A consumer brand sells build-it-yourself toys through bookshops and museum shops. It wants a motorised kit for children of eight and over: a boxy retro robot, folded from printed card, that rolls forward on four wheels while its arms and antenna go up and down. The child should see how turning becomes up-and-down movement, and should have a working toy the same evening. Parents buy the batteries and change them without taking the robot apart.

The robot runs indoors on tables, floors and thin rugs. It goes straight ahead and carries nothing. Children will hold its wheels, lean on it and leave it switched on against a wall, so a blocked robot must limit its own current.

The kit is made under contract by a toy maker that moulds plastic and cuts printed card. Its moulds open in two halves and have no slides. Its cutting dies clear no hole narrower than 3 mm.

| Need | Target or limit |
|---|---|
| Volume | 50,000 kits a year |
| Size when built, antenna up | 155 mm long, 145 mm wide, 270 mm high at most |
| Mass with batteries | 250 g at most |
| Speed on a flat floor, fresh cells | 0.2 to 0.4 m/s |
| Travel of arms and antenna | at least 8 mm, whenever it rolls |
| Ground clearance | at least 8 mm |
| Supply | two AA alkaline cells (LR6, up to 14.5 × 50.5 mm), 3 V, 1.5 W running |
| Running time on one set | 2 hours |
| Hand pressing down | 20 N, shared by the four wheels |
| Building at home | no tools, soldering or liquid glue |
| Safety | EN 71-1 and EN 62115 |

The designer's answer:

### What the robot has to push and carry

At the 250 g limit the robot weighs 2.5 N. On a thin rug I allow a tenth of that as rolling drag, 0.25 N. The harder cases come from the child. A 20 N press puts 5 N on each wheel, and a held front wheel stalls the motor, so the gears and hubs must take the full stall torque, and the wiring the stall current.

### One motor for rolling and lifting

A second motor for the arms would share the same two cells and could run while the robot stands still. One motor ties the lift to the wheels, so the arms move whenever the robot rolls.

I take a size 130 motor, 3 V, at about 9,000 rpm under load. Wheels of 50 mm need about 100 rpm: π × 0.05 × 100 / 60 = 0.26 m/s. That is 90 to 1. Spur pairs of 16 and 40 teeth would need five stages. A single worm stage on the axle would need 90 teeth of module 0.6, a gear 54 mm across, larger than the wheel. So a one-start worm drives 36 teeth, and a 16-tooth pinion on the same gear drives 40 teeth on the front axle.

The worm stage is only about 40 % efficient and the spur stage 90 %. The axle still gets 0.7 mN m × 90 × 0.36 = 23 mN m. Drag takes 0.25 N × 25 mm = 6 mN m. At stall the axle sees 3.5 × 90 × 0.36 = 113 mN m. The spur teeth then carry 10.5 N, about 12 MPa in bending (10.5 / (5 × 0.6 × 0.3)), where moist nylon yields at about 40 MPa. The crank gear is acetal and its two partners are nylon, so unlike plastics run together.

### Where the arms get their stroke

A crank on the front axle would make the lifting bar's foot straddle the turning axle. The middle gear carries no wheels, so one end of it is free. It comes out through the gearbox's right wall with a 3 mm pin, 5 mm off centre, in a cross slot in the bar's foot. The stroke is 10 mm, 2.5 times per wheel turn.

Bar, arms and antenna weigh about 15 g. At 250 rpm the peak acceleration is 0.005 × 26.2² = 3.4 m/s², so the lift takes 0.015 × (9.8 + 3.4) = 0.2 N, or 1 mN m at the crank. The crank has 0.7 × 36 × 0.4 = 10 mN m.

The upright is an ABS blade, 14 × 2 mm. A 101 mm crossbar snaps through it and leaves the body at both shoulders. The price is that the upright stands 14 mm right of centre, so the left arm pulls on a longer lever. With 0.2 mm of play at each guide face the bar can lean about 1° at the top of its stroke. The shoulder slots are 11 × 25 mm, for the stroke and this lean.

### Fitting the cells between the wheels

Laid lengthways, the cell holder would be about 59 mm long and fill the platform from the gearbox to the rear edge. Its front part would lie under the motor, where a cell cannot be lifted straight out. Laid across, it takes 34 mm and begins just behind the motor. So the cells lie across the rear, low down.

Platform, cell holder and rear wheel spindles are one ABS moulding. Two lips over each cell leave a 13.5 mm throat, narrower than the thinnest LR6 at 13.7 mm. Through a hole below, a finger pushes the cell out.

### Wheels that snap on and still drive

The front axle is 5.8 mm ABS. Under 5 N its worst section is at the gearbox wall, 40.5 mm from the middle of the tread: 5 × 40.5 / 19.2 mm³ = 10.6 MPa. A 4 mm axle would reach 32 MPa.

All four wheels are the same polypropylene moulding. Each hub is slit into four fingers whose lips drop into a groove near the axle's end. At the front, two keys across the groove drive the lips. If one held wheel takes the whole stall torque, that is 113 / 2.58 = 44 N on two flanks of 0.55 × 1.6 mm, or 25 MPa. This is close to what polypropylene stands, so a held wheel has to be tested.

The gearbox belly has a 14.6 mm radius round the axle gear, so it clears the floor by 25 − 14.6 = 10.4 mm.

### Making it without slides

At this volume the plastic pieces are injection moulded. The gearbox parts at a seam square to the axles, so every bearing bore draws straight. The platform has a window in its floor under each barb and lip, where mould steel rises to form the underside. Snap latches close the gearbox and crank cover, and hold the gearbox to the platform.

The body is 0.5 mm printed card, cut and creased on steel-rule dies. It joins with double-sided tape on flaps, mostly 8 mm wide. Nose and eyes have barbed tabs. The cell contacts are stamped steel, nickel plated.

### Current, leads and a blocked robot

Motor, worm, 3 A slide switch, fuse, thermal cut-out and rivets are bought. At 3 V the motor takes about 0.5 A running. Stalled, it draws about 1.5 A through cells, fuse and leads. A resettable fuse holds 0.65 A and trips at 1.3 A.

The stall circuit is about 2 Ω, so cells worn below 2.6 V may not trip the fuse, and a blocked robot could go on heating its motor inside the card. A thermal cut-out that opens at 70 °C is therefore wired in series with the fuse. It is glued to the motor's upper flat, in a window at the gearbox seam. At 1.3 A the motor's own 1.4 Ω give off 1.3² × 1.4 = 2.4 W. Its 17 g take up about 8 J/K, so as a whole it warms by at most 2.4 / 8 = 0.3 K/s. The winding warms faster, so it isn't shown that the cut-out follows in time. Weaker cells heat it more slowly still.

Leads are 26 AWG and loop loosely above the platform. The child joins the last ones without solder: each pair goes into a hollow rivet and a plastic plug wedges it there.

### From factory to kitchen table

The factory glues the cut-out to the motor, presses the worm and axle gear on, stakes the switch and contacts, and solders the fixed leads. The child lays the gears and motor in one gearbox half, closes it, adds the lifting bar and cover, snaps the gearbox down and plugs in the leads. Foam tape holds the platform to the base card. Side panels go over the axles and crossbar, and the closing panel shuts the body. Then come antenna, head, arms and wheels. The cells go in through a flap in the back, which, with the finger holes underneath, is all the access that routine service needs.

### Check against the brief

- **Volume:** processes suit 50,000 a year; tool capacity is not costed.
- **Size:** met, 138.5 × 131 × 243 mm with the antenna up (limit 155 × 145 × 270).
- **Mass:** met on estimates, 175 g as the design figure and 196 g from a sum of the pieces.
- **Speed:** met, 0.26 m/s loaded; even at the motor's free 12,000 rpm it is 0.35 m/s (range 0.2 to 0.4).
- **Lift:** met, 10 mm (at least 8).
- **Seeing the movement:** missed once built. Cover and card hide the crank before the motor first runs; it needs a clear cover and a window in the right side panel, high enough to look down over the wheel, which hides the crank from the side.
- **Ground clearance:** met, 10.4 mm (at least 8).
- **Supply:** two LR6 fit. 3 V × 0.5 A = 1.5 W is right at the limit, on an estimated current that has to be measured.
- **Blocked robot:** to be tested with the motor stalled. On fresh cells the 1.5 A stall current is only a little above the fuse's 1.3 A trip. On worn cells the cut-out has to open before the winding, which runs hotter than the motor's case, is harmed. It must also stay closed through a two-hour run.
- **Running time:** to be tested; 2 hours takes 1 Ah from the cells.
- **20 N press:** to be tested. The axles hold: with the robot's weight the front one sees 5.6 × 40.5 / 19.2 = 11.8 MPa, the shorter rear spindles less, and ABS yields at about 40 MPa. But the card above them is unproven.
- **Home building:** to be tested with children. No step needs tools, solder or liquid glue.
- **EN 71-1 and EN 62115:** to be tested.

Some weak spots stay open. The cut-out closes again as the motor cools, so a robot left blocked on worn cells warms and cools in turn until someone switches it off. It needs a cut-out that stays open until then. The worm locks the front wheels when the power is off, so a child who forces them loads the hub lips; a slip clutch at the axle gear must limit this. If the arms are held near the end of a stroke, the crank pushes hard and the card will probably give first. A held left arm also tilts the bar against the crank cover with about 20 N at mid-stroke (10 N × 60 mm / 30 mm), and more near the ends. That peak has to be worked out, and the cover's latches are still to be sized and tested for it. The battery flap's crease will wear with use, and needs tape over it.

design.py (build123d, millimetres) builds the pieces and their assembly, and ends with product, the parts list, where each made piece names the folder of its shop programs. Its other words: bodies: what moves as one, the first standing still; joins: how the copies of a body hold; joints: a tree, each at 0 in the pose drawn; stops: copies that meet at the end of a range; loops: pins that close a linkage; couples: gears, screws, belts and cables; rolls: how it runs on the floor; cables: drawn only; order: each copy with the way it comes from, and how far; show: about six seconds of the product at work; set: formed after fitting; along: threaded on before the wire is fixed; bends: pressed aside as the other moves; limbs: a latch, tab or flap that bends as part of its piece; yearly: how many are made in a year; spec: the ratings, loads, sizes and flows of such a product; drives: what moves each axis. Part 1 of 2:

FILE: design.py
"""Motorised box robot: a creased card robot round a moulded chassis. One motor rolls it forward and lifts its arms and antenna.

The robot faces -y, and +x is its left.
"""

from math import acos, atan2, cos, degrees, pi, radians, sin, sqrt, tan

from build123d import *


# Running gear
WHEEL_D, WHEEL_W, WHEEL_X = 50, 24, 41.5  # WHEEL_X: inner face, from the middle
WHEELBASE = 76
AXLE_Z, FRONT_Y, REAR_Y = WHEEL_D / 2, -WHEELBASE / 2, WHEELBASE / 2
AXLE_D, AXLE_TIP, BEAD = 5.8, 54.5, 1.9  # the front axle and the rear spindles end alike
GROOVE_D, GROOVE_W = 4.4, 2
COLLAR_D, COLLAR_W = 7.5, 1.4
FRONT_TURN, REAR_TURN = 36, 24
AXLE_TURN = FRONT_TURN - 45  # the axle's keys lie between the lips of a hub
TREAD_RIBS, TREAD_DEPTH, DRUM_WALL, DISC = 60, 0.5, 1, 1.1
WEBS, WEB, WEB_H, WEB_KNEE = 6, 1.1, 18.5, 18.5
HUB_D, HUB_SLIT = 9.6, 1.5
HUB_SLIT_DEPTH, HUB_LIP_W = 8.5, 2
PLAY, END_PLAY = 0.2, 0.2  # on the diameter and at each thrust face of moulded bearings

# Mouldings
WALL, RIB = 1.5, 1.2
CORNER, BLEND = 0.5, 0.7  # inside corners, and outside edges
MARK_DEPTH = 0.15  # left by the ejector pins
LATCH_PLAY = 0.15  # behind each barb, so that it always springs home
DRAFT, BORE_DRAFT, SHUT_DRAFT = 1, 0.5, 3  # walls, bores and ribs, steel that shuts on steel

# Gear train, 90 to 1, greased at teeth and journals. In gearbox sizes: x back from the front axle, y up from it, z to the left of the seam
MODULE, PRESSURE_ANGLE, BACKLASH, SHIFT = 0.6, 20, 0.12, 0.3
WORM_WHEEL_TEETH, PINION_TEETH, AXLE_GEAR_TEETH = 36, 16, 40
WORM_PITCH_D, WORM_L, WORM_BORE, WORM_SET = 6.4, 13, 1.95, 3  # WORM_SET: from the motor's face
CRANK_R, PIN_D, PIN_L = 5, 3, 3.7
SPUR_CENTRES = MODULE * (PINION_TEETH + AXLE_GEAR_TEETH) / 2
CRANK_X = 11
CRANK_Y = sqrt(SPUR_CENTRES**2 - CRANK_X**2)
MOTOR_X, MOTOR_Y = 22, CRANK_Y + (MODULE * WORM_WHEEL_TEETH + WORM_PITCH_D) / 2
WORM_WHEEL_W, AXLE_GEAR_W = 3.6, 5
CRANK_DRUM_D, JOURNAL_D, JOURNAL_L, CRANK_BORE = 14, 6, 2.6, 3.6
THRUST_LEFT, THRUST_RIGHT = 8.5, 0.2  # where the gears' hubs end
SEAT_D, SEAT_PRESS, KEY_W, KEY_H, GEAR_HUB_D = 6.3, 0.08, 1.6, 0.6, 9.4
GATE_PIP_AT, GATE_PIP_D = (0, 7), 2.6  # keeps the axle gear's gate off its thrust face

# Motor: size 130, flats up and down
MOTOR_D, MOTOR_FLATS, MOTOR_L, MOTOR_CAP = 20.1, 15.1, 25, 5
MOTOR_BOSS_D, MOTOR_BOSS_H, MOTOR_TAGS, MOTOR_TAG_X = 6.1, 1.6, 3, 6.6
REAR_BOSS_D, REAR_BOSS_H = 10, 2.3  # on the end cap of an FA-130
SHAFT_D, SHAFT_L, MOTOR_PLAY = 2, 9, 0.4  # MOTOR_PLAY: end play in the cradle
CUTOUT, CUTOUT_X = (6.5, 15, 3.3), 34  # the thermal cut-out on the motor's upper flat, and its middle
CUTOUT_WINDOW = 25.8, 46.5, 4  # the two ends of its window, longer at the rear for the leads, and half the width

# Gearbox
BOX_HALF, BOX_FRONT, BOX_REAR, BOX_TOP = 13, -18, 24.4, 40
BELLY_R = 14.6  # round the axle gear
POD_END, POD_R, POD_PLAY, LEAD_WINDOW = 52, 5.5, 0.25, (8.5, 4)
LEDGE_END, LEDGE_UP = 38, 3.5  # a step on each side of the pod; its top is measured from the motor's axis
POSTS, POST_D, PEG_D, PEG_L = [(-12, 28), (18.2, -0.8)], 4.6, 2.2, 2.8
STRAP_T, STRAP_W, TOP_STRAP_X, LOW_STRAP_Y = 1.5, 7.6, -2, -0.4
PRONG_W, PRONG_END, BRIDGE_AT, BRIDGE_W, BARB = 1.4, 9, 4, 2.2, 0.5
COVER_DEPTH, COVER_TOP, COVER_BOTTOM = 6.5, 37.3, -4.2
COVER_PEGS, TAB_W = [(-9, 11), (-4, 22)], 7
TOP_TAB_X, BOTTOM_TAB_X = -3.5, 10

# Lifting bar; heights are from the crank pin
BLADE_W, BLADE_T, BLADE_TOP, BLADE_RIB = 14, 2, 162, (1.5, 1.2)
FOOT_W, FOOT_BELOW, FOOT_ABOVE = 20, 4.2, 14
BLADE_X, BAR_Y, PIN_Z = -BOX_HALF - END_PLAY - BLADE_T / 2, FRONT_Y + CRANK_X, AXLE_Z + CRANK_Y - CRANK_R
CROSSBAR_L, CROSSBAR_H, CROSSBAR_T, CROSSBAR_UP = 101, 10, 3, 72
LOOP_L, LOOP_H, LOOP_SQUEEZE, RIDGE_W, RIDGE_H = 29, 4.4, 0.2, 1.2, 0.5
BAR_MARK_D, CROSSBAR_MARKS, BLADE_MARKS = 4, (-44.5, -33, 6, 44.5), [(-3.6, up) for up in (55, 100, 145)]
SLEEVE = 1.2  # the collar round the crossbar: its wall, and how far it stands out
ANTENNA_SLOT_UP, ANTENNA_SLOT_X, ANTENNA_SLOT = 143, 2.4, (1.2, 10)

# Card; its print (teeth, dials, rivets, ears, grille) is left off
CARD, CREASE, TAPE, FLAP = 0.5, 0.5, 0.05, 8  # thickness, inner radius of a fold, double-sided tape, tape flaps
LAP = CARD + TAPE
CARD_PLAY = 0.3  # behind a barbed tab
SLOT = 3  # the narrowest hole that a steel rule clears
FOAM, FOAM_PAD, FOAM_YS = 1, (34, 12), (-60, 9)

# Body; heights are from its underside
BODY_Z, BODY_HALF, BODY_H = 15.5, 36, 114.5
BODY_FRONT, BODY_BACK, NECK_FRONT, NECK_BACK = -75.5, 49.5, -53, 19
KNEE_H, KNEE_R, HUMP_H = 48.5, 40, 68.5  # where chest and back begin to slope
AXLE_HOLE_D, SHOULDER_SLOT, SHOULDER_SAG = 8.5, (11, 25), 1  # the slot reaches lower, since the bar leans in its guide
DOOR_HALF, DOOR_SILL, DOOR_GAP, DOOR_LAP = 28, 21, 1.5, 4  # the doorway to the cells; its flap laps the back wall on each side
TONGUE_W, TONGUE_DIP, TONGUE_PRESS, DOOR_CORNER = 30, 15, 0.2, 12
NECK_HOLE = (10, 22)

# Head; heights are from its underside
HEAD_Z, HEAD_HALF, HEAD_H = BODY_Z + BODY_H + TAPE, 44, 77
CHIN_Y, BROW_Y, HEAD_BACK = -64.5, -48.5, 31.5
CROWN_SLOT, CROWN_SLOT_AT = (45, 22), (-11, -4)
THROAT, THROAT_AT = (22, 32), (-12, -23)
FACE_LEAN = degrees(atan2(BROW_Y - CHIN_Y, HEAD_H))
EYE_D, EYE_X, EYE_UP = 25, 23, 52.5  # measured up the face
NOSE_UP, NOSE_H, NOSE_HALF, NOSE_BRIDGE, NOSE_OUT, NOSE_TIP = 36, 16.5, 8.5, 1.2, 11, 3
NOSE_TAB, TUCK_W, TUCK_L, TUCK_BARB = (3, 11), 6, 5, 0.7  # tabs behind the face
ANTENNA_X, ANTENNA_Y, ANTENNA_TOP = -13.5, -10.5, 233
ANTENNA_STEM, ANTENNA_TIP, ANTENNA_FOOT = 10, (13, 12), 18

# Arms; sizes are from the crossbar's middle line
ARM_X, ARM_W, ARM_DEEP = 38, 17, 24
SHOULDER_UP, ELBOW = 13, (-1.5, -17.5)
FOREARM_L, FOREARM_ANGLE, HAND_L, HAND_ANGLE, HAND_GAP, ARM_FLAP = 30, 47, 21, 56, 1.2, 6  # the hands clear the treads by 5

# Platform; heights are from its underside
PLATFORM_Z = BODY_Z + CARD + FOAM
PLATFORM_HALF, PLATFORM_FRONT, RIM_H, RIM, RIM_RAMP = 29.5, -67, 4, 1.3, 20
SPINDLE_UP = AXLE_Z - PLATFORM_Z
BOX_BOTTOM = WALL - SPINDLE_UP
EAR_TIP, EAR_ROOT, EAR_T = 35, 8, 1.5  # ears that space the card sides
HOOK_X, HOOK_W, HOOK_T, HOOK_BARB, HOOK_BARB_W = 6, 8, 1.4, 0.8, 6
GUSSET_UP = 4.8  # leaves the front hook its spring
FENCE_H = 3
EJECTOR_D, EJECTOR_MARKS = 5, [(-23.5, -62), (0, -62), (14.5, -62), (23.5, -62), (23.5, -44), (-23.5, -44)]
RIVETS, RIVET_BOSS_D, RIVET_BOSS_H = [(21, -26.5), (-21, 2)], 6.8, 7.6
RIVET_D, RIVET_WALL, RIVET_HEAD = 4, 0.5, 6  # DIN 7340
PLUG_D, PLUG_H, PLUG_GAP = 7.5, 5, 1.2  # PLUG_GAP: over the rivet's head, where its rim pinches the leads' insulation
PLUG_ENTRY, PLUG_PRESS, PLUG_FLATS, PLUG_TAPER = 6.5, 0.06, 2.7, 3  # the pin, at the rivet's mouth
SWITCH_AT, SWITCH_BODY, SWITCH_PITCH, SWITCH_EAR = (22.5, -4), (6.9, 12.7, 8), 19, (6.5, 0.5)  # the 3 A size
LEVER, LEVER_TRAVEL, LUG, LUG_PITCH, LUG_H = (3, 4, 7), 4, (1.2, 0.5), 4.7, 3
STAKE_D, STAKE_HEAD = 2.5, (4, 1)
GLUE_BEAD, TAG_BEAD = (5.6, 10, 2.4), (7.5, 5, 2.6)  # hot-melt glue: it steadies the leads on the switch, and covers the holder's tags
FUSE_D, FUSE_T, FUSE_WIRE, FUSE_PITCH, FUSE_LEGS = 7, 3, 0.5, 5, (15, 7)  # its legs are measured from the middle of the disc

# Cell holder for two AA cells (IEC LR6: 14.5 x 50.5 at most)
CELL_D, CELL_L, CELL_UP = 14.3, 50.3, 9
HOLDER_Y, HOLDER_H, HOLDER_WALL, BAY_W, BAY_HALF, DIVIDER = 31.7, 16, 1.1, 15.2, 28, 1.3
BAY_YS = HOLDER_Y - (BAY_W + DIVIDER) / 2, HOLDER_Y + (BAY_W + DIVIDER) / 2
HOLDER_HALF_DEEP = BAY_W + DIVIDER / 2 + HOLDER_WALL + 0.15  # at the spindles' height
SIDE_H, BARRIER = 12, (24, 33.5)  # the long walls are lower than the ends; a rib through the right end parts the two poles
CRADLE_XS, CRADLE_H, RAIL_H = (-18.5, 0, 18.5), 6.5, 0.3
LIP_XS, LIP_L, LIP_OUT, LIP_UP, LIP_TOP, LIP_WINDOW = (-11, 11), 6, 1.7, 13.1, 15, (10, 2)  # 13.5 from lip to divider: the thinnest LR6 is 13.7
PUSH_D, PUSH_HOLES = 13.5, list(zip(LIP_XS, BAY_YS))  # near each plus end the window is opened out, for a fingertip to push the cell up
BAY_MARK_D, BAY_MARKS = 3, [(x, y + way * 4.8) for x in (-22.3, -2.8, 2.8, 22.3) for y, way in zip(BAY_YS, (-1, 1))]
STRIP, CONTACT_W, CONTACT_FOOT, CONTACT_TAG, CONTACT_NOTCH = 0.3, 14.4, 3, (5, 3.5), 1
CONTACT_X, CONTACT_GRIP = 27.55, 1.65  # its face toward the cell, and the width inside the hook over the wall
SLOT_X, SLOT_RIB, SLOT_HEAD = BAY_HALF - 0.9, 2, 1  # the ribs that the contacts slide down behind, and their staked heads
PIP_D, PIP_H = 2.6, 0.9
SPRING_D, SPRING_WIRE, SPRING_COILS, SPRING_FREE = 5.4, 0.4, 3.5, 10
SPRING_FITTED = 2 * CONTACT_X - PIP_H - CELL_L
LEAD_D = 1.3


def polar(radius, angle):
    return radius * cos(radians(angle)), radius * sin(radians(angle))


def drafted(outline, z0, z1, draft=DRAFT):
    """An outline of the XY plane, true at z0 and narrowing by the draft on its way up or down to z1."""
    with BuildPart() as pad:
        extrude(outline, abs(z1 - z0), dir=(0, 0, 1), taper=draft)
        if z1 < z0:
            mirror(about=Plane.XY, mode=Mode.REPLACE)
    return pad.part.moved(Location((0, 0, z0)))


def outline(*corners):
    """A polygon whose face looks up."""
    with BuildSketch() as plan:
        Polygon(*(corners if area(corners) > 0 else corners[::-1]), align=None)
    return plan.sketch


def area(corners):
    return sum(a[0] * b[1] - b[0] * a[1] for a, b in zip(corners, [*corners[1:], corners[0]])) / 2


def block(x0, x1, y0, y1, z0, z1, draft=DRAFT):
    """A rib, pad or pocket with draft."""
    return drafted(outline((x0, y0), (x1, y0), (x1, y1), (x0, y1)), z0, z1, draft)


def post(at, d, z0, z1, draft=BORE_DRAFT):
    """A boss, pin or bore, d across at z0, with draft toward z1."""
    with BuildPart() as pin:
        with BuildSketch(Plane.XZ):
            Polygon((0, z0), (d / 2, z0), (d / 2 - abs(z1 - z0) * tan(radians(draft)), z1), (0, z1), align=None)
        revolve(axis=Axis.Z)
    return pin.part.moved(Location((*at, 0)))


def eased(pocket, floor):
    """A pocket with the corners round its floor, and between its walls, rounded."""
    with BuildPart() as rounded:
        add(pocket)
        corners = [e for e in rounded.edges() if any(abs(v.Z - floor) < 0.01 for v in e.vertices())]
        fillet([e for e in corners if len(rounded.faces()) > 3 or e.geom_type == GeomType.CIRCLE], CORNER)
    return rounded.part


def all_round(edges, count):
    """The face within edges that are repeated round the origin."""
    with BuildSketch() as pattern:
        make_face([edge.rotate(Axis.Z, k * 360 / count) for k in range(count) for edge in edges])
    return pattern.sketch


def inset(corners, amounts):
    """An anticlockwise polygon with each edge moved in by its own amount."""
    ways = [(Vector(b) - Vector(a)).normalized() for a, b in zip(corners, [*corners[1:], corners[0]])]
    moved = []
    for k, corner in enumerate(corners):
        before, after = ways[k - 1], ways[k]
        moved.append(tuple(Vector(corner) + (after * amounts[k - 1] - before * amounts[k]) / before.cross(after).Z)[:2])
    return moved


# ---------------------------------------------------------------- creased card


class Card:
    """A face of a creased card or strip, given by the corners of its outer side. Further faces are folded from its edges."""

    def __init__(self, corners, out, rounds=None, thickness=CARD):
        self.plane = Plane(corners[0], x_dir=Vector(corners[1]) - Vector(corners[0]), z_dir=out)
        self.corners = [self.local(c) for c in corners]
        if area(self.corners) < 0:
            self.corners.reverse()
        self.rounds = [(self.local(c), r) for c, r in (rounds or {}).items()]
        self.thickness, self.setbacks, self.folds = thickness, [0] * len(corners), []

    def local(self, point):
        return tuple(self.plane.to_local_coords(Vector(point)))[:2]

    def edge(self, a, b, corners=None):
        """The number of the edge on which a and b lie, and its two ends."""
        miss = lambda k: sum(abs(area([self.corners[k], self.corners[(k + 1) % len(self.corners)], self.local(p)])) for p in (a, b))
        k = min(range(len(self.corners)), key=lambda k: round(miss(k), 3) * 1e6 + (Vector(self.corners[k]) - Vector(self.local(a))).length)
        corners = corners or self.corners
        return k, *(self.plane.from_local_coords(corners[i % len(corners)]) for i in (k, k + 1))

    def fold(self, *corners, radius=CREASE, rounds=None):
        """A new face whose first two corners lie on an edge of this one."""
        a, b, c = map(Vector, corners[:3])
        k, start, end = self.edge(a, b)
        along = (end - start).normalized()
        onward = along.cross(self.plane.z_dir)
        turned = (c - a - along * (c - a).dot(along)).normalized()
        angle = degrees(atan2(-turned.dot(self.plane.z_dir), turned.dot(onward)))  # positive: away from the outer side
        face = Card(corners, turned.cross(along), rounds, self.thickness)
        self.setbacks[k] = face.setbacks[face.edge(a, b)[0]] = (radius + self.thickness * (angle > 0)) * tan(radians(abs(angle) / 2))
        self.folds.append((face, a, b, angle, radius))
        return face

    def flap(self, a, b, way, width=FLAP, short=(2, 2)):
        """A tape flap with mitred ends, folded toward way from the edge between a and b, less short at each end."""
        a, b, way = Vector(a), Vector(b), Vector(way).normalized() * width
        along = (b - a).normalized()
        a, b = a + along * short[0], b - along * short[1]
        mitre = along * min(width, (b - a).length / 4)
        return self.fold(a, b, b + way - mitre, a + way + mitre)

    def flat_part(self):
        """What stays flat between the folds."""
        with BuildSketch() as flat:
            Polygon(*inset(self.corners, self.setbacks), align=None)
            for corner, radius in self.rounds:
                fillet(flat.vertices().sort_by_distance(corner)[0], radius)
        return self.plane * flat.sketch

    def creases(self):
        """Each fold: the face beyond it, the two ends of the line where it leaves this face, its angle and its inner radius."""
        for face, a, b, angle, radius in self.folds:
            _, start, end = self.edge(a, b, inset(self.corners, self.setbacks))
            along = (end - start).normalized()
            beyond = sorted((p - start).dot(along) for p in face.edge(a, b, inset(face.corners, face.setbacks))[1:])
            yield face, start + along * max(beyond[0], 0), start + along * min(beyond[1], (end - start).length), angle, radius

    def solid(self):
        inward = -self.plane.z_dir
        with BuildPart() as card:
            extrude(self.flat_part(), self.thickness, dir=inward)
            for face, start, end, angle, radius in self.creases():
                section = Face(Wire.make_polygon([start, end, end + inward * self.thickness, start + inward * self.thickness]))
                axis = Axis(start + inward * (radius + self.thickness), end - start) if angle > 0 else Axis(start - inward * radius, start - end)
                revolve(section, axis, abs(angle))
                add(face.solid())
        return card.part


def across(half, a, b):
    """The corners of a face that spans the width between two points (y, z) of a side view."""
    return (-half, *a), (half, *a), (half, *b), (-half, *b)


def tuck(face, a, b):
    """A barbed tab from the edge a to b, pushed through a slot in the card that lies under z = 0."""
    a, b = Vector(a), Vector(b)
    barb, neck, tip = (b - a).normalized() * TUCK_BARB, -CARD - CARD_PLAY, -TUCK_L
    at = lambda p, z: (p.X, p.Y, z)
    return face.fold(a, b, at(b, neck), at(b + barb, neck), at(b - 2 * barb, tip), at(a + 2 * barb, tip), at(a - barb, neck), at(a, neck))


BODY_SIDE_VIEW = [(BODY_FRONT, 0), (BODY_BACK, 0), (BODY_BACK, HUMP_H), (NECK_BACK, BODY_H), (NECK_FRONT, BODY_H), (BODY_FRONT, KNEE_H)]
BELLY_HALF = sqrt(BELLY_R**2 - BOX_BOTTOM**2)
DOOR_Y = BODY_BACK + CARD  # the flap lies on the outside of the back wall, which stops it
DOOR_TOP = HUMP_H - (DOOR_Y - BODY_BACK) * (BODY_H - HUMP_H) / (BODY_BACK - NECK_BACK)
LEVER_SLOT = LEVER[0] + 1, LEVER[1] + LEVER_TRAVEL + 1


def base_panel_card():
    toe, heel = (BODY_FRONT + LAP, 0), (BODY_BACK, 0)
    floor = Card(across(BODY_HALF, toe, heel), (0, 0, -1))
    floor.fold(*across(BODY_HALF, heel, (BODY_BACK, HUMP_H - DOOR_GAP)))  # back wall
    floor.flap((-BODY_HALF, *toe), (BODY_HALF, *toe), (0, 0, 1), short=(FLAP + 1, FLAP + 1))
    return floor


def make_base_panel():
    with BuildPart() as panel:
        add(base_panel_card().solid())
        with BuildSketch():
            with Locations((0, FRONT_Y)):
                Rectangle(2 * BOX_HALF + 2, 2 * BELLY_HALF + 1)  # for the gearbox's belly
            with Locations(SWITCH_AT):
                RectangleRounded(LEVER_SLOT[0] + 4, LEVER_SLOT[1] + 4, 2)  # for the switch lever
            with Locations(PUSH_HOLES):
                Circle(PUSH_D / 2 + CARD)  # for a fingertip under each cell
        extrude(amount=CARD, mode=Mode.SUBTRACT)
        with Locations((0, BODY_BACK, DOOR_SILL)):  # doorway to the cells
            Box(2 * DOOR_HALF, 4 * CARD, HUMP_H, align=(Align.CENTER, Align.CENTER, Align.MIN), mode=Mode.SUBTRACT)
    return panel.part


def side_panel_card(side):
    toe, heel, hump, nape, neck, knee = [(side * BODY_HALF, *c) for c in inset(BODY_SIDE_VIEW, [LAP] * 6)]
    wall = Card([toe, heel, hump, nape, neck, knee], (side, 0, 0), {knee: KNEE_R - LAP - CREASE})
    inward = (-side, 0, 0)
    for a, b in (toe, heel), (hump, nape), (nape, neck):
        wall.flap(a, b, inward)
    wall.flap(heel, hump, inward, short=(DOOR_SILL, 2))  # begins above the cell holder
    wall.flap(neck, knee, inward, short=(2, FLAP))
    wall.flap(knee, toe, inward, short=(FLAP, 2))
    return wall


def side_panel(side):
    with BuildPart() as panel:
        add(side_panel_card(side).solid())
        with BuildSketch(Plane.YZ.offset(side * BODY_HALF)):
            with Locations((FRONT_Y, AXLE_Z - BODY_Z), (REAR_Y, AXLE_Z - BODY_Z)):
                Circle(AXLE_HOLE_D / 2)
            with Locations((BAR_Y, PIN_Z + CROSSBAR_UP + CRANK_R - SHOULDER_SAG - BODY_Z)):
                Rectangle(*SHOULDER_SLOT)
        extrude(amount=CARD, both=True, mode=Mode.SUBTRACT)
    return panel.part


def make_left_side_panel():
    return side_panel(1)


def make_right_side_panel():
    return side_panel(-1)


def closing_panel_card():
    toe, _, _, nape, neck, knee = BODY_SIDE_VIEW
    hump, half = (DOOR_Y, DOOR_TOP), DOOR_HALF + DOOR_LAP
    sill = (DOOR_Y, DOOR_SILL + 2 * CARD * tan(radians(TONGUE_DIP)) - TONGUE_PRESS)
    top = Card(across(BODY_HALF, neck, nape), (0, 0, 1))
    top.fold(*across(BODY_HALF, neck, knee)).fold(*across(BODY_HALF, knee, toe), radius=KNEE_R)  # chest and grille
    edge = [(half, *hump), (half, DOOR_Y, DOOR_SILL + DOOR_CORNER), (TONGUE_W / 2, *sill)]
    far_edge = [(-x, y, z) for x, y, z in edge]
    door = top.fold(*across(BODY_HALF, nape, hump)).fold(far_edge[0], *edge, *far_edge[:0:-1])  # battery flap, its corners cut for a finger
    door.flap(far_edge[-1], edge[-1], (0, *polar(-1, TONGUE_DIP)), short=(0, 0))  # its tongue springs over the sill and dips behind it
    return top


def make_closing_panel():
    with BuildPart() as panel:
        add(closing_panel_card().solid())
        with Locations((BLADE_X, BAR_Y, BODY_H)):
            Box(*NECK_HOLE, 4 * CARD, mode=Mode.SUBTRACT)
    return panel.part


FACE = Plane((0, CHIN_Y, 0), x_dir=(1, 0, 0), z_dir=(0, -cos(radians(FACE_LEAN)), sin(radians(FACE_LEAN))))
EYE_TAB_Y = sqrt(EYE_D**2 - TUCK_W**2) / 2 + CREASE + CARD


def head_card():
    chin, nape, crown, brow = side_view = [(CHIN_Y, 0), (HEAD_BACK, 0), (HEAD_BACK, HEAD_H), (BROW_Y, HEAD_H)]
    half = HEAD_HALF - CREASE - CARD
    top = Card(across(HEAD_HALF, brow, crown), (0, 0, 1))
    top.fold(*across(half, crown, nape))
    heel = (HEAD_BACK - LAP, 0)
    bottom = top.fold(*across(half, brow, chin)).fold(*across(half, chin, heel))
    bottom.flap((-half, *heel), (half, *heel), (0, 0, 1), short=(FLAP, FLAP))
    for side in (1, -1):
        chin, nape, crown, brow = [(side * HEAD_HALF, *c) for c in inset(side_view, [LAP, LAP, 0, LAP])]
        cheek = top.fold(brow, crown, nape, chin)
        for a, b in (brow, chin), (chin, nape), (nape, crown):
            cheek.flap(a, b, (-side, 0, 0))
    return top


def nose_foot(side, up):
    """A point on the line where a cheek of the nose meets the face."""
    return side * (NOSE_HALF + (NOSE_BRIDGE - NOSE_HALF) * up / NOSE_H), up, 0


def make_head():
    with BuildPart() as head:
        add(head_card().solid())
        with Locations((*CROWN_SLOT_AT, HEAD_H)):
            Box(*CROWN_SLOT, 4 * CARD, mode=Mode.SUBTRACT)
        with Locations((*THROAT_AT, 0)):
            Box(*THROAT, 4 * CARD, mode=Mode.SUBTRACT)
        with BuildSketch(FACE):  # slots behind the eye masks and the nose
            with Locations((-EYE_X, EYE_UP), (EYE_X, EYE_UP)):
                with GridLocations(0, 2 * (EYE_TAB_Y + TAPE) - SLOT, 1, 2):
                    Rectangle(TUCK_W + 2 * TAPE, SLOT)
            with Locations((0, NOSE_UP)):
                window = [nose_foot(side, up)[:2] for side, up in zip((-1, 1, 1, -1), sorted(2 * NOSE_TAB))]
                Polygon(*inset(window, [-5 * TAPE, -TAPE] * 2), align=None)
        extrude(amount=-CARD, mode=Mode.SUBTRACT)
    return head.part


def nose_card():
    tip = Vector(0, NOSE_TIP, NOSE_OUT)
    (wing, root), (far_wing, far_root) = [[Vector(nose_foot(side, up)) for up in (0, NOSE_H)] for side in (1, -1)]
    top = Vector(0, NOSE_H * NOSE_HALF / (NOSE_HALF - NOSE_BRIDGE), 0)  # where the ridge would meet the face
    bridge = tip + (top - tip) * (NOSE_H - NOSE_TIP) / (top.Y - NOSE_TIP)
    left = Card([bridge, tip, wing, root], (wing - tip).cross(root - tip))
    right = left.fold(bridge, tip, far_wing, far_root)
    for side, cheek in (1, left), (-1, right):
        tuck(cheek, *(nose_foot(side, up) for up in NOSE_TAB))
    return left


def make_nose():
    with BuildPart() as nose:
        add(nose_card().solid())
    return nose.part


def eye_mask_card():
    disc = Card(across(EYE_D / 2 + 1, (-EYE_TAB_Y, CARD), (EYE_TAB_Y, CARD)), (0, 0, 1))
    for y in (-EYE_TAB_Y, EYE_TAB_Y):
        tuck(disc, (-TUCK_W / 2, y, CARD), (TUCK_W / 2, y, CARD))
    return disc


def make_eye_mask():
    with BuildPart() as mask:
        add(eye_mask_card().solid())
        with BuildSketch():
            Rectangle(2 * EYE_D, 2 * EYE_D)
            Circle(EYE_D / 2, mode=Mode.SUBTRACT)
            Rectangle(TUCK_W, 2 * EYE_D, mode=Mode.SUBTRACT)
        extrude(amount=CARD, mode=Mode.SUBTRACT)
    return mask.part


def antenna_card():
    """The origin is the middle of the upright's slot, on its right face."""
    mid, y, top = ANTENNA_X - BLADE_X + BLADE_T / 2, ANTENNA_Y - BAR_Y - ANTENNA_SLOT_X + CARD, ANTENNA_TOP - PIN_Z - ANTENNA_SLOT_UP
    stem, tip, chin, foot = ANTENNA_STEM / 2, ANTENNA_TIP[0] / 2, top - ANTENNA_TIP[1], ANTENNA_FOOT / 2
    corners = [(x, y, z) for x, z in [(-LAP, foot + SLOT), (-LAP, -foot), (mid + stem, -foot), (mid + stem, chin), (mid + tip, chin), (mid + tip, top),
                                      (mid - tip, top), (mid - tip, chin), (mid - stem, chin), (mid - stem, foot + SLOT)]]
    mast = Card(corners, (0, 1, 0), dict(zip(corners[4:8], (1, 2, 2, 1))))
    front, tab = -CARD / 2, ANTENNA_SLOT[1] / 2 - TAPE
    leg = mast.fold((-LAP, y, -foot), (-LAP, y, foot), (-LAP, front, foot), (-LAP, front, -foot))  # taped to the upright
    leg.flap((-LAP, front, -tab), (-LAP, front, tab), (1, 0, 0), short=(0, 0))  # pushed through its slot
    return mast


def make_antenna():
    with BuildPart() as antenna:
        add(antenna_card().solid())
    return antenna.part


def arm_card(side):
    """The origin is the middle of the crossbar's slot, on the inner cheek."""
    half, elbow = ARM_DEEP / 2, Vector(ELBOW)
    forearm, hand = Vector(polar(1, -90 - FOREARM_ANGLE)), Vector(polar(1, -90 - HAND_ANGLE))
    mitre = Vector(half, -half * tan(radians(FOREARM_ANGLE / 2)))
    cuff = Vector(polar(half / cos(radians(HAND_ANGLE - FOREARM_ANGLE)), -HAND_ANGLE))
    wrist = elbow + forearm * FOREARM_L
    front, back, crook, point = Vector(elbow.X - half, SHOULDER_UP), Vector(elbow.X + half, SHOULDER_UP), elbow - mitre, elbow + mitre
    upper, lower = wrist - cuff, wrist + cuff
    at = lambda x, *points: [(side * x, p.X, p.Y) for p in points]
    bend, round_off, down = CREASE + CARD, -mitre.Y + 0.5, Vector(0, -1)

    outer = Card(at(ARM_W, front, back, point, lower, upper, crook), (side, 0, 0), {at(ARM_W, point)[0]: half - bend})
    ends = front + Vector(bend, 0), back - Vector(bend, 0)
    shoulder = outer.fold(*at(ARM_W, *ends), *at(0, *ends[::-1]))
    inner = shoulder.fold(*at(0, front, back, point, lower, upper, crook), rounds={at(0, point)[0]: half - bend})
    for cheek, x, far, a, b, way in [
        (outer, ARM_W, LAP, front + down * bend, crook - down * CARD, (0, 1, 0)),
        (inner, 0, ARM_W - LAP, crook + forearm * CARD, upper - forearm * bend, (0, *polar(1, -FOREARM_ANGLE))),
        (inner, 0, ARM_W - LAP, point + forearm * round_off, lower - forearm * bend, (0, *polar(-1, -FOREARM_ANGLE))),
    ]:  # three walls of upper arm and forearm, each taped to the other cheek
        cheek.fold(*at(x, a, b), *at(far, b, a)).flap(*at(far, a, b), way, ARM_FLAP, short=(0, 0))
    a, b = back + down * bend, point - down * round_off
    c, d = (Vector(CROSSBAR_T / 2 + TAPE, p.Y) for p in (a, b))
    flap = outer.fold(*at(ARM_W, a, b), *at(LAP, b, a)).fold(*at(LAP, a, b, d, c))  # the back wall, and its flap on the inner cheek
    web = flap.fold(*at(LAP, c, d), *at(ARM_W - LAP, d, c))  # runs on across the arm, and is taped to the crossbar before the front wall is closed
    web.flap(*at(ARM_W - LAP, c, d), (0, 1, 0), ARM_FLAP, short=(0, 0))
    ends = wrist - cuff * (1 - bend / half), wrist + cuff * (1 - bend / half)
    for cheek, x, tip in (outer, ARM_W, (ARM_W + HAND_GAP) / 2), (inner, 0, (ARM_W - HAND_GAP) / 2):  # the hand closes to a wedge
        cheek.fold(*at(x, *ends), *at(tip, *(p + hand * HAND_L for p in ends[::-1])))
    return outer


def arm(side):
    with BuildPart() as limb:
        add(arm_card(side).solid())
        Box(2 * CARD, CROSSBAR_T + 2 * TAPE, CROSSBAR_H + 2 * TAPE, mode=Mode.SUBTRACT)  # slides freely along the crossbar
    return limb.part


def make_left_arm():
    return arm(1)


def make_right_arm():
    return arm(-1)


def make_foam_pad():
    with BuildPart() as pad:
        with BuildSketch():
            RectangleRounded(*FOAM_PAD, 1)
        extrude(amount=FOAM)
    return pad.part


# ---------------------------------------------------------------- platform and wheels


def axle_end(start):
    """Half the section of an axle from start outward. A wheel snaps over the bead, and the square walls of the groove hold it both ways."""
    r, groove, neck = AXLE_D / 2, GROOVE_D / 2, AXLE_TIP - BEAD
    return [(start, r), (neck - GROOVE_W, r), (neck - GROOVE_W, groove), (neck, groove), (neck, r), (AXLE_TIP - 1.4, r), (AXLE_TIP - 0.6, r - 0.25), (AXLE_TIP, r - 0.7), (AXLE_TIP, 0)]


HOOK_UP = SPINDLE_UP + LOW_STRAP_Y + STRAP_W / 2 + LATCH_PLAY  # underside of the barbs that hold the gearbox down
HOOKS = (FRONT_Y + BOX_FRONT - STRAP_T - END_PLAY, -1), (FRONT_Y + BOX_REAR + STRAP_T + END_PLAY, 1)  # inner face, and the way outward
TRAY_END = HOLDER_Y - HOLDER_HALF_DEEP
STAKES = [(SWITCH_AT[0], SWITCH_AT[1] + way * SWITCH_PITCH / 2) for way in (-1, 1)]
CLIP_TOP = HOLDER_H - CONTACT_NOTCH


def above_rim():
    """The tray's rim is low, and rises to the cell holder in a ramp."""
    return block(-2 * AXLE_TIP, 2 * AXLE_TIP, 2 * PLATFORM_FRONT, TRAY_END, SPINDLE_UP, RIM_H, RIM_RAMP)


def window(x, length, wall, reach, top):
    """Room for the steel that rises through the floor to form the underside of a barb, from its wall to a little past its tip."""
    way = 1 if wall > reach else -1
    lean, shut = top * tan(radians(BORE_DRAFT + 0.1)), top * tan(radians(SHUT_DRAFT))
    with BuildPart() as steel:
        for z, half, y0, y1 in (0, length / 2 + shut, wall + way * lean, reach - way * shut), (top, length / 2, wall, reach):
            with BuildSketch(Plane.XY.offset(z)):
                with Locations((x, (y0 + y1) / 2)):
                    Rectangle(2 * half, abs(y1 - y0))
        loft(ruled=True)
    return steel.part


def platform_windows():
    """Openings in the floor under each barb and lip, so that the mould needs no slides."""
    hooks = [window(HOOK_X, HOOK_BARB_W + 0.4, y, y - way * (HOOK_BARB + 0.5), HOOK_UP) for y, way in HOOKS]
    lips = [window(x, LIP_WINDOW[0], y + way * (BAY_W / 2 + 0.05), y + way * LIP_WINDOW[1], LIP_UP) for x in LIP_XS for y, way in zip(BAY_YS, (-1, 1))]
    return hooks + lips


def contact_rib(side, y0, y1, staked):
    """It keeps one edge of a contact against the end wall, on a ledge. A stud on its top is heat-staked over the contact's shoulder."""
    (y0, y1), x = sorted((y0, y1)), SLOT_X - RIB + 0.1
    stud, head = RIB - 0.2, BAY_HALF - x
    with BuildPart() as rib:
        add(block(side * SLOT_X, side * (SLOT_X - RIB), y0, y1, WALL, SIDE_H, BORE_DRAFT))
        add(block(side * x, side * (BAY_HALF + 0.4), y0, y1, WALL, CONTACT_FOOT, BORE_DRAFT))
        add(block(side * x, side * (x + (head if staked else stud)), y0 + 0.1, y1 - 0.1, SIDE_H, SIDE_H + SLOT_HEAD * (1 if staked else head / stud), BORE_DRAFT))
    return rib.part


def platform(staked):
    with BuildPart() as tray:
        add(block(-PLATFORM_HALF, PLATFORM_HALF, PLATFORM_FRONT, HOLDER_Y + HOLDER_HALF_DEEP, SPINDLE_UP, 0))
        add(above_rim(), mode=Mode.SUBTRACT)
        add(eased(block(RIM - PLATFORM_HALF, PLATFORM_HALF - RIM, PLATFORM_FRONT + RIM, TRAY_END, SPINDLE_UP, WALL), WALL), mode=Mode.SUBTRACT)

        # cell holder
        add(block(-PLATFORM_HALF, PLATFORM_HALF, TRAY_END, HOLDER_Y + HOLDER_HALF_DEEP, SPINDLE_UP, HOLDER_H))
        add(eased(block(-BAY_HALF, BAY_HALF, BAY_YS[0] - BAY_W / 2, BAY_YS[1] + BAY_W / 2, HOLDER_H, WALL, BORE_DRAFT), WALL), mode=Mode.SUBTRACT)
        add(block(-BAY_HALF, BAY_HALF, TRAY_END - 1, HOLDER_Y + HOLDER_HALF_DEEP + 1, HOLDER_H, SIDE_H, BORE_DRAFT), mode=Mode.SUBTRACT)
        with BuildSketch(Plane.YZ):  # the end walls have round shoulders
            with Locations((HOLDER_Y, HOLDER_H)):
                Rectangle(2 * HOLDER_HALF_DEEP + 2, 2 * (HOLDER_H - SIDE_H))
            with Locations((HOLDER_Y, 0)):
                RectangleRounded(2 * HOLDER_HALF_DEEP, 2 * HOLDER_H, HOLDER_H - SIDE_H, mode=Mode.SUBTRACT)
        extrude(amount=PLATFORM_HALF, both=True, mode=Mode.SUBTRACT)
        divider = HOLDER_Y - DIVIDER / 2 - 0.12, HOLDER_Y + DIVIDER / 2 + 0.12
        add(block(-BAY_HALF - 0.5, SLOT_X - 2, *divider, WALL, SIDE_H, BORE_DRAFT))
        add(block(0, SLOT_X, *divider, WALL, CRADLE_H, BORE_DRAFT))
        add(block(-BARRIER[1], -BARRIER[0], HOLDER_Y - RIB / 2, HOLDER_Y + RIB / 2, SPINDLE_UP, HOLDER_H, BORE_DRAFT))
        for y, way in zip(BAY_YS, (-1, 1)):
            wall = y + way * (BAY_W / 2 + 0.4)
            with BuildPart() as cradles:
                for x in CRADLE_XS:
                    add(block(x - RIB / 2, x + RIB / 2, wall, HOLDER_Y, WALL, CRADLE_H, BORE_DRAFT))
                with Locations((0, y, CELL_UP)):
                    Cylinder(CELL_UP - WALL - RAIL_H, 2 * BAY_HALF, rotation=(0, 90, 0), mode=Mode.SUBTRACT)
            add(block(2 - SLOT_X, SLOT_X - 2, y - RIB / 2, y + RIB / 2, WALL, WALL + RAIL_H - 0.05))
            for side, edge in (1, way), (-1, way), (-1, -way):  # the ribs clear the shoulder of a cell with the shortest LR6 pip
                add(contact_rib(side, y + edge * (BAY_W / 2 + 0.4), y + edge * (BAY_W / 2 - SLOT_RIB), staked))
            tag = CONTACT_TAG[0] / 2 + 0.2
            add(block(-PLATFORM_HALF - 1, 1 - BAY_HALF, y - tag, y + tag, HOLDER_H, CLIP_TOP - PLAY), mode=Mode.SUBTRACT)
            for x in LIP_XS:  # each lip stands on the long wall, which springs
                tip, back = y + way * (BAY_W / 2 - LIP_OUT), y + way * (BAY_W / 2 + HOLDER_WALL)
                with BuildSketch(Plane.YZ.offset(x)):
                    root = y + way * BAY_W / 2
                    add(outline((root, SIDE_H), (root, LIP_UP), (tip, LIP_UP), (tip + way * 0.05, LIP_UP + 0.6), (wall, LIP_TOP), (back - way * 0.06, LIP_TOP), (back, SIDE_H)))
                extrude(amount=LIP_L / 2, both=True)
        with BuildSketch():
            with Locations(PUSH_HOLES):
                Circle(PUSH_D / 2)
        extrude(amount=WALL + RAIL_H, mode=Mode.SUBTRACT)

        # rear spindles, and the ears that space the card sides
        collar = WHEEL_X - END_PLAY
        with BuildSketch(Plane((0, REAR_Y, SPINDLE_UP))):
            for side in (1, -1):
                section = [(PLATFORM_HALF - 0.5, 0), (PLATFORM_HALF - 0.5, AXLE_D / 2), (collar - COLLAR_W, AXLE_D / 2), (collar - COLLAR_W, COLLAR_D / 2), (collar, COLLAR_D / 2), *axle_end(collar)]
                add(outline(*[(side * x, r) for x, r in section]))
        revolve(axis=Axis((0, REAR_Y, SPINDLE_UP), (1, 0, 0)))
        for side in (1, -1):
            root, tip, near = side * (PLATFORM_HALF - 0.5), side * EAR_TIP, AXLE_D / 2 + 0.5
            add(drafted(outline((root, REAR_Y - EAR_ROOT), (tip, REAR_Y - near - 1), (tip, REAR_Y + near + 1), (root, REAR_Y + EAR_ROOT)), SPINDLE_UP, SPINDLE_UP - EAR_T))
            with BuildPart() as knee:  # takes the spindle's moment down to the floor
                add(block(root, tip, REAR_Y - WALL / 2, REAR_Y + WALL / 2, SPINDLE_UP, 0.5, BORE_DRAFT))
                split(bisect_by=Plane((side * PLATFORM_HALF, 0, 1), z_dir=(-side * 3, 0, 4)), keep=Keep.TOP)
            for way in (1, -1):
                inner, outer = FRONT_Y + way * near, FRONT_Y + way * EAR_ROOT
                add(drafted(outline((root, inner), (tip, inner), (tip, inner + way), (root, outer)), RIM_H, RIM_H - EAR_T))
                add(block(side * (PLATFORM_HALF - 0.2), side * (PLATFORM_HALF - RIM - 0.7), inner, inner + way * 3, WALL, RIM_H + 2))

        # seat of the gearbox
        for y, way in HOOKS:
            add(block(HOOK_X - HOOK_W / 2, HOOK_X + HOOK_W / 2, y - way * 0.15, y + way * (HOOK_T + 0.1), WALL, HOOK_UP, BORE_DRAFT + 0.1))
            with BuildSketch(Plane.YZ.offset(HOOK_X)):
                back, barb = y + way * (HOOK_T - 0.05), y - way * HOOK_BARB
                Polygon((back, HOOK_UP), (barb, HOOK_UP), (barb + way * 0.05, HOOK_UP + 0.6), (y + way * 0.7, HOOK_UP + 2.8), (back - way * 0.1, HOOK_UP + 2.8), align=None)
            extrude(amount=HOOK_BARB_W / 2, both=True)
        toe = HOOKS[0][0] - HOOK_T
        with BuildPart() as gusset:
            add(block(HOOK_X - RIB / 2, HOOK_X + RIB / 2, PLATFORM_FRONT + RIM / 2, toe, WALL, GUSSET_UP))
            split(bisect_by=Plane((0, toe, GUSSET_UP), z_dir=(0, -1, 3)), keep=Keep.BOTTOM)
        fence = BOX_HALF + END_PLAY
        for side, y0, y1 in (1, BOX_FRONT, -9), (1, 6, 17), (-1, BOX_FRONT - 2, BOX_FRONT + 3):
            add(block(side * fence, side * (fence + RIB), FRONT_Y + y0, FRONT_Y + y1, WALL, WALL + FENCE_H - (side < 0)))
        add(block(fence + RIB / 2, fence + 6, FRONT_Y + 6, FRONT_Y + 6 + RIB, WALL, WALL + FENCE_H))
        add(block(-fence, fence, FRONT_Y - BELLY_HALF - END_PLAY, FRONT_Y + BELLY_HALF + END_PLAY, 0, WALL, 0), mode=Mode.SUBTRACT)
        add(platform_windows(), mode=Mode.SUBTRACT)

        # terminals and switch
        for at in RIVETS:
            add(post(at, RIVET_BOSS_D + 0.2, WALL, RIVET_BOSS_H))
            add(post(at, RIVET_D + PLAY, RIVET_BOSS_H, 0, BORE_DRAFT), mode=Mode.SUBTRACT)
        with BuildSketch():
            with Locations(SWITCH_AT):
                Rectangle(*LEVER_SLOT)
        extrude(amount=WALL, mode=Mode.SUBTRACT)
        ear_top = WALL + SWITCH_EAR[1]
        for at in STAKES:
            add(post(at, STAKE_D, WALL, ear_top + (not staked) * STAKE_HEAD[1] * (STAKE_HEAD[0] / STAKE_D) ** 2, 0))
            if staked:
                add(post(at, STAKE_HEAD[0], ear_top, ear_top + STAKE_HEAD[1], 0))
        with BuildSketch(Plane.XY.offset(WALL)):
            with Locations(EJECTOR_MARKS):
                Circle(EJECTOR_D / 2)
            with Locations(BAY_MARKS):
                Circle(BAY_MARK_D / 2)
        extrude(amount=-MARK_DEPTH, mode=Mode.SUBTRACT)
    return tray.part


def make_platform():
    return platform(staked=True)


HUB_L = AXLE_TIP - BEAD - END_PLAY - WHEEL_X
HUB_LIP = GROOVE_W - 2 * END_PLAY
DRUM_R = WHEEL_D / 2 - TREAD_DEPTH - DRUM_WALL


def hub_slits():
    """They part the hub into four fingers, which spring over the bead."""
    slit = block(-HUB_D / 2 - 0.5, HUB_D / 2 + 0.5, -HUB_SLIT / 2, HUB_SLIT / 2, HUB_L, HUB_L - HUB_SLIT_DEPTH, SHUT_DRAFT)
    return [slit.rotate(Axis.Z, angle) for angle in (45, 135)]


def make_wheel():
    pitch = 360 / TREAD_RIBS
    with BuildPart() as wheel:
        treads = []
        for z in (0, WHEEL_W):
            r = WHEEL_D / 2 - (WHEEL_W - z) * tan(radians(BORE_DRAFT + 0.1))
            with BuildLine(mode=Mode.PRIVATE) as rib:
                ThreePointArc(polar(r - TREAD_DEPTH, -pitch / 2), polar(r, 0), polar(r - TREAD_DEPTH, pitch / 2))
            treads.append(Plane.XY.offset(z) * all_round(rib.edges(), TREAD_RIBS))
        loft(treads, ruled=True)
        add(eased(post((0, 0), 2 * DRUM_R, WHEEL_W, DISC), DISC), mode=Mode.SUBTRACT)
        with BuildPart() as webs:
            for k in range(WEBS):
                add(block(HUB_D / 2 - 1, DRUM_R + 0.5, -WEB / 2, WEB / 2, DISC, WEB_H, BORE_DRAFT).rotate(Axis.Z, k * 360 / WEBS))
            with Locations((0, 0, DISC + 1)):
                Cone(HUB_D / 2, WEB_KNEE, WEB_H - DISC - 1, align=(Align.CENTER, Align.CENTER, Align.MIN), mode=Mode.SUBTRACT)
        add(post((0, 0), HUB_D, DISC, HUB_L))
        bore = AXLE_D + PLAY
        add(post((0, 0), bore + 0.15, 0, HUB_L - HUB_LIP), mode=Mode.SUBTRACT)
        add(post((0, 0), bore + 1.2, 0, 0.6, 45), mode=Mode.SUBTRACT)  # lead-in
        with BuildSketch(Plane.XY.offset(HUB_L)):  # a square lip on each finger lies in the groove; on the front axle the keys drive its flanks
            Circle(bore / 2)
            for angle in (0, 90):
                Rectangle(bore, HUB_LIP_W, rotation=angle, mode=Mode.SUBTRACT)
            Circle((GROOVE_D + PLAY) / 2)
        extrude(amount=-HUB_LIP, mode=Mode.SUBTRACT)
        add(hub_slits(), mode=Mode.SUBTRACT)
    return wheel.part


def make_plug():
    """The corners of its pin grip the rivet. Each of four flats leaves a gap, 0.5 at the tip and 0.15 at the mouth, that wedges the 7 x 0.16 strands of a lead."""
    root, tip = PLUG_H - WALL, -PLUG_GAP - PLUG_ENTRY
    at_root = lambda size, draft: size + 2 * (root + PLUG_GAP) * tan(radians(draft))
    with BuildPart() as plug:
        add(post((0, 0), PLUG_D, 0, PLUG_H, 2))
        fillet(plug.edges().sort_by(Axis.Z)[-1], 1.8)
        add(eased(post((0, 0), PLUG_D - 2.2, 0, root, 2), root), mode=Mode.SUBTRACT)
        with BuildPart():
            half = at_root(PLUG_FLATS, PLUG_TAPER) / 2
            add(block(-half, half, -half, half, root, tip, PLUG_TAPER))
            chamfer(faces().sort_by(Axis.Z)[0].edges(), 0.4)
            add(post((0, 0), at_root(RIVET_D - 2 * RIVET_WALL + PLUG_PRESS, BORE_DRAFT), root, tip), mode=Mode.INTERSECT)
    return plug.part


# ---------------------------------------------------------------- gearbox


def gear_outline(teeth, shift=0, turn=0):
    """Involute teeth; one of them points along the angle turn."""
    pitch, pressure = MODULE * teeth / 2, radians(PRESSURE_ANGLE)
    base, tip, root = pitch * cos(pressure), pitch + MODULE * (1 + shift), pitch - MODULE * (1.25 - shift)
    involute = lambda r: tan(angle := acos(min(base / r, 1))) - angle
    half = lambda r: degrees((MODULE * (pi / 2 + 2 * shift * tan(pressure)) - BACKLASH / 2) / (2 * pitch) + involute(pitch) - involute(r))
    foot = max(base, root)
    with BuildLine() as tooth:
        for way in (-1, 1):
            ThreePointArc(*(polar(r, turn + way * half(r)) for r in (foot, 0.6 * foot + 0.4 * tip, tip)))
            if root < foot:
                Line(polar(root, turn + way * half(foot)), polar(foot, turn + way * half(foot)))
        RadiusArc(polar(tip, turn - half(tip)), polar(tip, turn + half(tip)), -tip)
        RadiusArc(polar(root, turn + half(foot)), polar(root, turn + 360 / teeth - half(foot)), -root)
    return all_round(tooth.edges(), teeth)


CENTRE_LINE = degrees(atan2(CRANK_Y, CRANK_X))
WEB_FACE = WORM_WHEEL_W / 2


def make_crank_gear():
    with BuildPart() as gear:
        extrude(gear_outline(WORM_WHEEL_TEETH, turn=90 + 180 / WORM_WHEEL_TEETH), WEB_FACE, both=True)
        extrude(gear_outline(PINION_TEETH, SHIFT, CENTRE_LINE + 180), THRUST_LEFT, dir=(0, 0, 1))
        add(post((0, 0), JOURNAL_D, THRUST_LEFT, THRUST_LEFT + JOURNAL_L))
        chamfer(gear.edges().sort_by(Axis.Z)[-1], 0.4)
        drum_end = 0.1 - BOX_HALF
        add(post((0, 0), CRANK_DRUM_D + 0.2, -WEB_FACE, drum_end))
        add(eased(post((0, 0), CRANK_DRUM_D - 2 * WALL, drum_end, 0), 0), mode=Mode.SUBTRACT)
        add(post((0, 0), CRANK_BORE, 0, THRUST_LEFT + JOURNAL_L - WALL), mode=Mode.SUBTRACT)
        add(post((0, -CRANK_R), PIN_D + 0.25, 0, drum_end))
        add(post((0, -CRANK_R), PIN_D, drum_end, drum_end - PIN_L, 0))
        chamfer(gear.edges().sort_by(Axis.Z)[0], 0.4)
    return gear.part


SHOULDER = THRUST_RIGHT + 1.5  # the axle gear is pressed up to a collar


def make_axle_gear():
    with BuildPart() as gear:
        left = THRUST_LEFT - 0.7
        extrude(Plane.XY.offset(left) * gear_outline(AXLE_GEAR_TEETH, -SHIFT, CENTRE_LINE + 180 / AXLE_GEAR_TEETH - AXLE_TURN), AXLE_GEAR_W, dir=(0, 0, -1))
        for face, way in (left, -1), (left - AXLE_GEAR_W, 1):  # a web in the middle of the rim
            web = face + way * (AXLE_GEAR_W - 2) / 2
            add(eased(post((0, 0), MODULE * AXLE_GEAR_TEETH - 5.5, face, web, 5), web), mode=Mode.SUBTRACT)
        for end in (THRUST_LEFT, SHOULDER):
            add(post((0, 0), GEAR_HUB_D, left - AXLE_GEAR_W / 2, end))
        add(post(GATE_PIP_AT, GATE_PIP_D, left - AXLE_GEAR_W / 2, THRUST_LEFT))
        with BuildSketch(Plane.XY.offset(SHOULDER)):
            Circle((SEAT_D - SEAT_PRESS) / 2)
            Rectangle(SEAT_D + 2 * KEY_H + 0.1, KEY_W + 0.05)
        extrude(amount=THRUST_LEFT - SHOULDER, mode=Mode.SUBTRACT)
        add(post((0, 0), SEAT_D + 0.7, SHOULDER, SHOULDER + 0.5, 45), mode=Mode.SUBTRACT)  # lead-in
    return gear.part


def make_front_axle():
    r, tip, collar = AXLE_D / 2, axle_end(WHEEL_X), GEAR_HUB_D / 2 - 0.5
    with BuildPart() as axle:
        with BuildSketch():
            seat = [(THRUST_RIGHT, r), (THRUST_RIGHT, collar), (SHOULDER, collar), (SHOULDER, SEAT_D / 2), (THRUST_LEFT - 0.8, SEAT_D / 2), (THRUST_LEFT - 0.2, r)]
            add(outline(*[(-x, y) for x, y in tip[::-1]], *seat, *tip))
        revolve(axis=Axis.X)
        with Locations((SHOULDER, 0, 0)):  # two keys for the gear
            Box(THRUST_LEFT - SHOULDER - 1, SEAT_D + 2 * KEY_H, KEY_W, align=(Align.MIN, Align.CENTER, Align.CENTER))
        # Two keys cross each groove. However a wheel is pushed on, two of its four lips drop in and stop it; within a quarter turn all four lie in.
        with BuildSketch(*(Plane.YZ.offset(side * (AXLE_TIP - BEAD - GROOVE_W / 2)) for side in (1, -1))):
            Circle(r - 0.05)
            for angle in (45, -45):
                Rectangle(2 * AXLE_D, HUB_LIP_W + PLAY, rotation=angle, mode=Mode.SUBTRACT)
            Rectangle(2 * AXLE_D, r, mode=Mode.INTERSECT)
        extrude(amount=GROOVE_W / 2, both=True)
    return axle.part

def gearbox_body(wall):
    """Half of the gearbox from the seam to +z: its outside, or with a wall the room in it."""
    with BuildPart() as body:
        add(block(BOX_FRONT + wall, BOX_REAR - wall, BOX_BOTTOM + wall, BOX_TOP - wall, 0, BOX_HALF - wall))
        if not wall:
            fillet([edge for edge in body.edges() if edge.center().Z > 0.1], BLEND)
        add(post((0, 0), 2 * (BELLY_R - wall), 0, BOX_HALF - wall, DRAFT))
        if wall:
            fillet(body.faces().sort_by(Axis.Z)[-1].edges(), CORNER)
        high, deep = MOTOR_FLATS / 2 + POD_PLAY + WALL - wall, MOTOR_D / 2 + POD_PLAY + WALL - wall
        with BuildPart() as pod:
            add(block(MOTOR_X - 1, POD_END - wall, MOTOR_Y - high, MOTOR_Y + high, 0, deep))
            fillet(pod.edges().group_by(Axis.Z)[-1].filter_by(Axis.X), POD_R - wall)
        add(block(MOTOR_X - 1, LEDGE_END - wall, MOTOR_Y - high, MOTOR_Y + LEDGE_UP - wall, 0, BOX_HALF - wall))
    return body.part


def lead_window():
    return block(POD_END - WALL - 1, POD_END + 1, MOTOR_Y - LEAD_WINDOW[1] / 2, MOTOR_Y + LEAD_WINDOW[1] / 2, 0, LEAD_WINDOW[0], SHUT_DRAFT)


def cutout_window():
    """Room for the thermal cut-out in the pod's upper wall, open at the seam."""
    front, rear, half = CUTOUT_WINDOW
    return block(front, rear, MOTOR_Y, MOTOR_Y + MOTOR_D / 2 + WALL, 0, half, SHUT_DRAFT)


def gearbox_half():
    """What both halves share: shell and motor cradle."""
    high, deep, boss = MOTOR_FLATS / 2 + POD_PLAY + 0.5, MOTOR_D / 2 + POD_PLAY + 0.5, MOTOR_BOSS_D + PLAY
    with BuildPart() as half:
        add(gearbox_body(0))
        add(gearbox_body(WALL), mode=Mode.SUBTRACT)
        add(block(MOTOR_X - WALL - 0.15, MOTOR_X, MOTOR_Y - 6, BOX_TOP - 1, BOX_HALF - WALL, 0, BORE_DRAFT))  # bulkhead
        with BuildPart() as stop:  # behind the end cap: it seats the rear boss and clears the terminals
            add(block(MOTOR_X + MOTOR_L + MOTOR_PLAY, MOTOR_X + MOTOR_L + MOTOR_PLAY + RIB + 0.1, MOTOR_Y - high, MOTOR_Y + high, deep, 0, BORE_DRAFT))
            add(gearbox_body(WALL / 2), mode=Mode.INTERSECT)
            add(block(MOTOR_X + MOTOR_L - 1, POD_END, MOTOR_Y - LEAD_WINDOW[1] / 2, MOTOR_Y + LEAD_WINDOW[1] / 2, 0, LEAD_WINDOW[0]), mode=Mode.SUBTRACT)
            with Locations((MOTOR_X + MOTOR_L, MOTOR_Y, 0)):
                Cylinder((REAR_BOSS_D + PLAY) / 2, 2 * REAR_BOSS_H, rotation=(0, 90, 0), mode=Mode.SUBTRACT)
        with Locations((MOTOR_X, MOTOR_Y, 0)):
            Cylinder(boss / 2, 4, rotation=(0, 90, 0), mode=Mode.SUBTRACT)
        add(lead_window(), mode=Mode.SUBTRACT)
        add(cutout_window(), mode=Mode.SUBTRACT)
    return half.part


# Each latch has its own frame on a wall of the gearbox: x along the wall, y out of it, z across the seam.
LATCHES = [Location((TOP_STRAP_X, BOX_TOP, 0)), Location((BOX_FRONT, LOW_STRAP_Y, 0), 90), Location((BOX_REAR, LOW_STRAP_Y, 0), -90)]


CATCH = BRIDGE_AT + BRIDGE_W + LATCH_PLAY


def strap():
    """Lies on the left half and reaches over the seam with two barbed prongs."""
    half = STRAP_W / 2
    with BuildPart() as latch:
        add(block(-half, half, -WALL / 2, STRAP_T, 0, BOX_HALF - 0.2))
        with BuildPart() as fork:
            prong = [(half - PRONG_W, -0.2), (half - PRONG_W + 0.1, -PRONG_END), (half - 0.7, -PRONG_END), (half + BARB, -CATCH - 0.5), (half + BARB + 0.05, -CATCH), (half + 0.07, -CATCH), (half, 0)]
            with BuildSketch(Plane.XZ):
                add(outline(*prong, *[(-x, z) for x, z in prong[::-1]]))
            extrude(amount=-STRAP_T)
            with BuildSketch(Plane.YZ):
                Polygon((0, 0), (PRONG_END * tan(radians(SHUT_DRAFT)), -PRONG_END), (STRAP_T - 0.1, -PRONG_END), (STRAP_T, 0), align=None)
            extrude(amount=STRAP_W, both=True, mode=Mode.INTERSECT)
    return latch.part


def make_left_housing():
    floor = BOX_HALF - WALL
    with BuildPart() as housing:
        add(gearbox_half())
        with Locations(LATCHES):
            add(strap())
        for at in (0, 0), (CRANK_X, CRANK_Y):  # bearings
            add(post(at, GEAR_HUB_D - 0.4, floor, THRUST_LEFT + END_PLAY))
        add(post((0, 0), AXLE_D + PLAY + 0.08, THRUST_LEFT, BOX_HALF), mode=Mode.SUBTRACT)
        add(post((CRANK_X, CRANK_Y), JOURNAL_D + PLAY, THRUST_LEFT, floor), mode=Mode.SUBTRACT)
        for at in POSTS:
            add(post(at, POST_D - 1, floor, 0))
            add(post(at, PEG_D - 0.1, 0, -PEG_L, 0))
            chamfer(housing.edges().filter_by(GeomType.CIRCLE).sort_by_distance((*at, -PEG_L))[0], 0.3)
    return housing.part


TUNNEL_HALF, TUNNEL_TOP, TUNNEL_FLOOR = STRAP_W / 2 + 0.15, STRAP_T + 0.1, -0.3


def bridge_room():
    """The way of a strap from the seam to its bridge, and under it."""
    more = BRIDGE_AT * tan(radians(SHUT_DRAFT))
    half = TUNNEL_HALF + RIB + 0.2 + more
    return [block(-half, half, TUNNEL_FLOOR - more, TUNNEL_TOP + RIB + 0.2 + more, 0, BRIDGE_AT, SHUT_DRAFT),
            block(-TUNNEL_HALF, TUNNEL_HALF, TUNNEL_FLOOR, TUNNEL_TOP, BRIDGE_AT, BRIDGE_AT + BRIDGE_W, 0)]


COVER_REAR = CRANK_X + FOOT_W / 2 + END_PLAY + WALL
COVER_TABS = (TOP_TAB_X, COVER_TOP, 1), (BOTTOM_TAB_X, COVER_BOTTOM, -1)  # middle, outer face, and the way outward
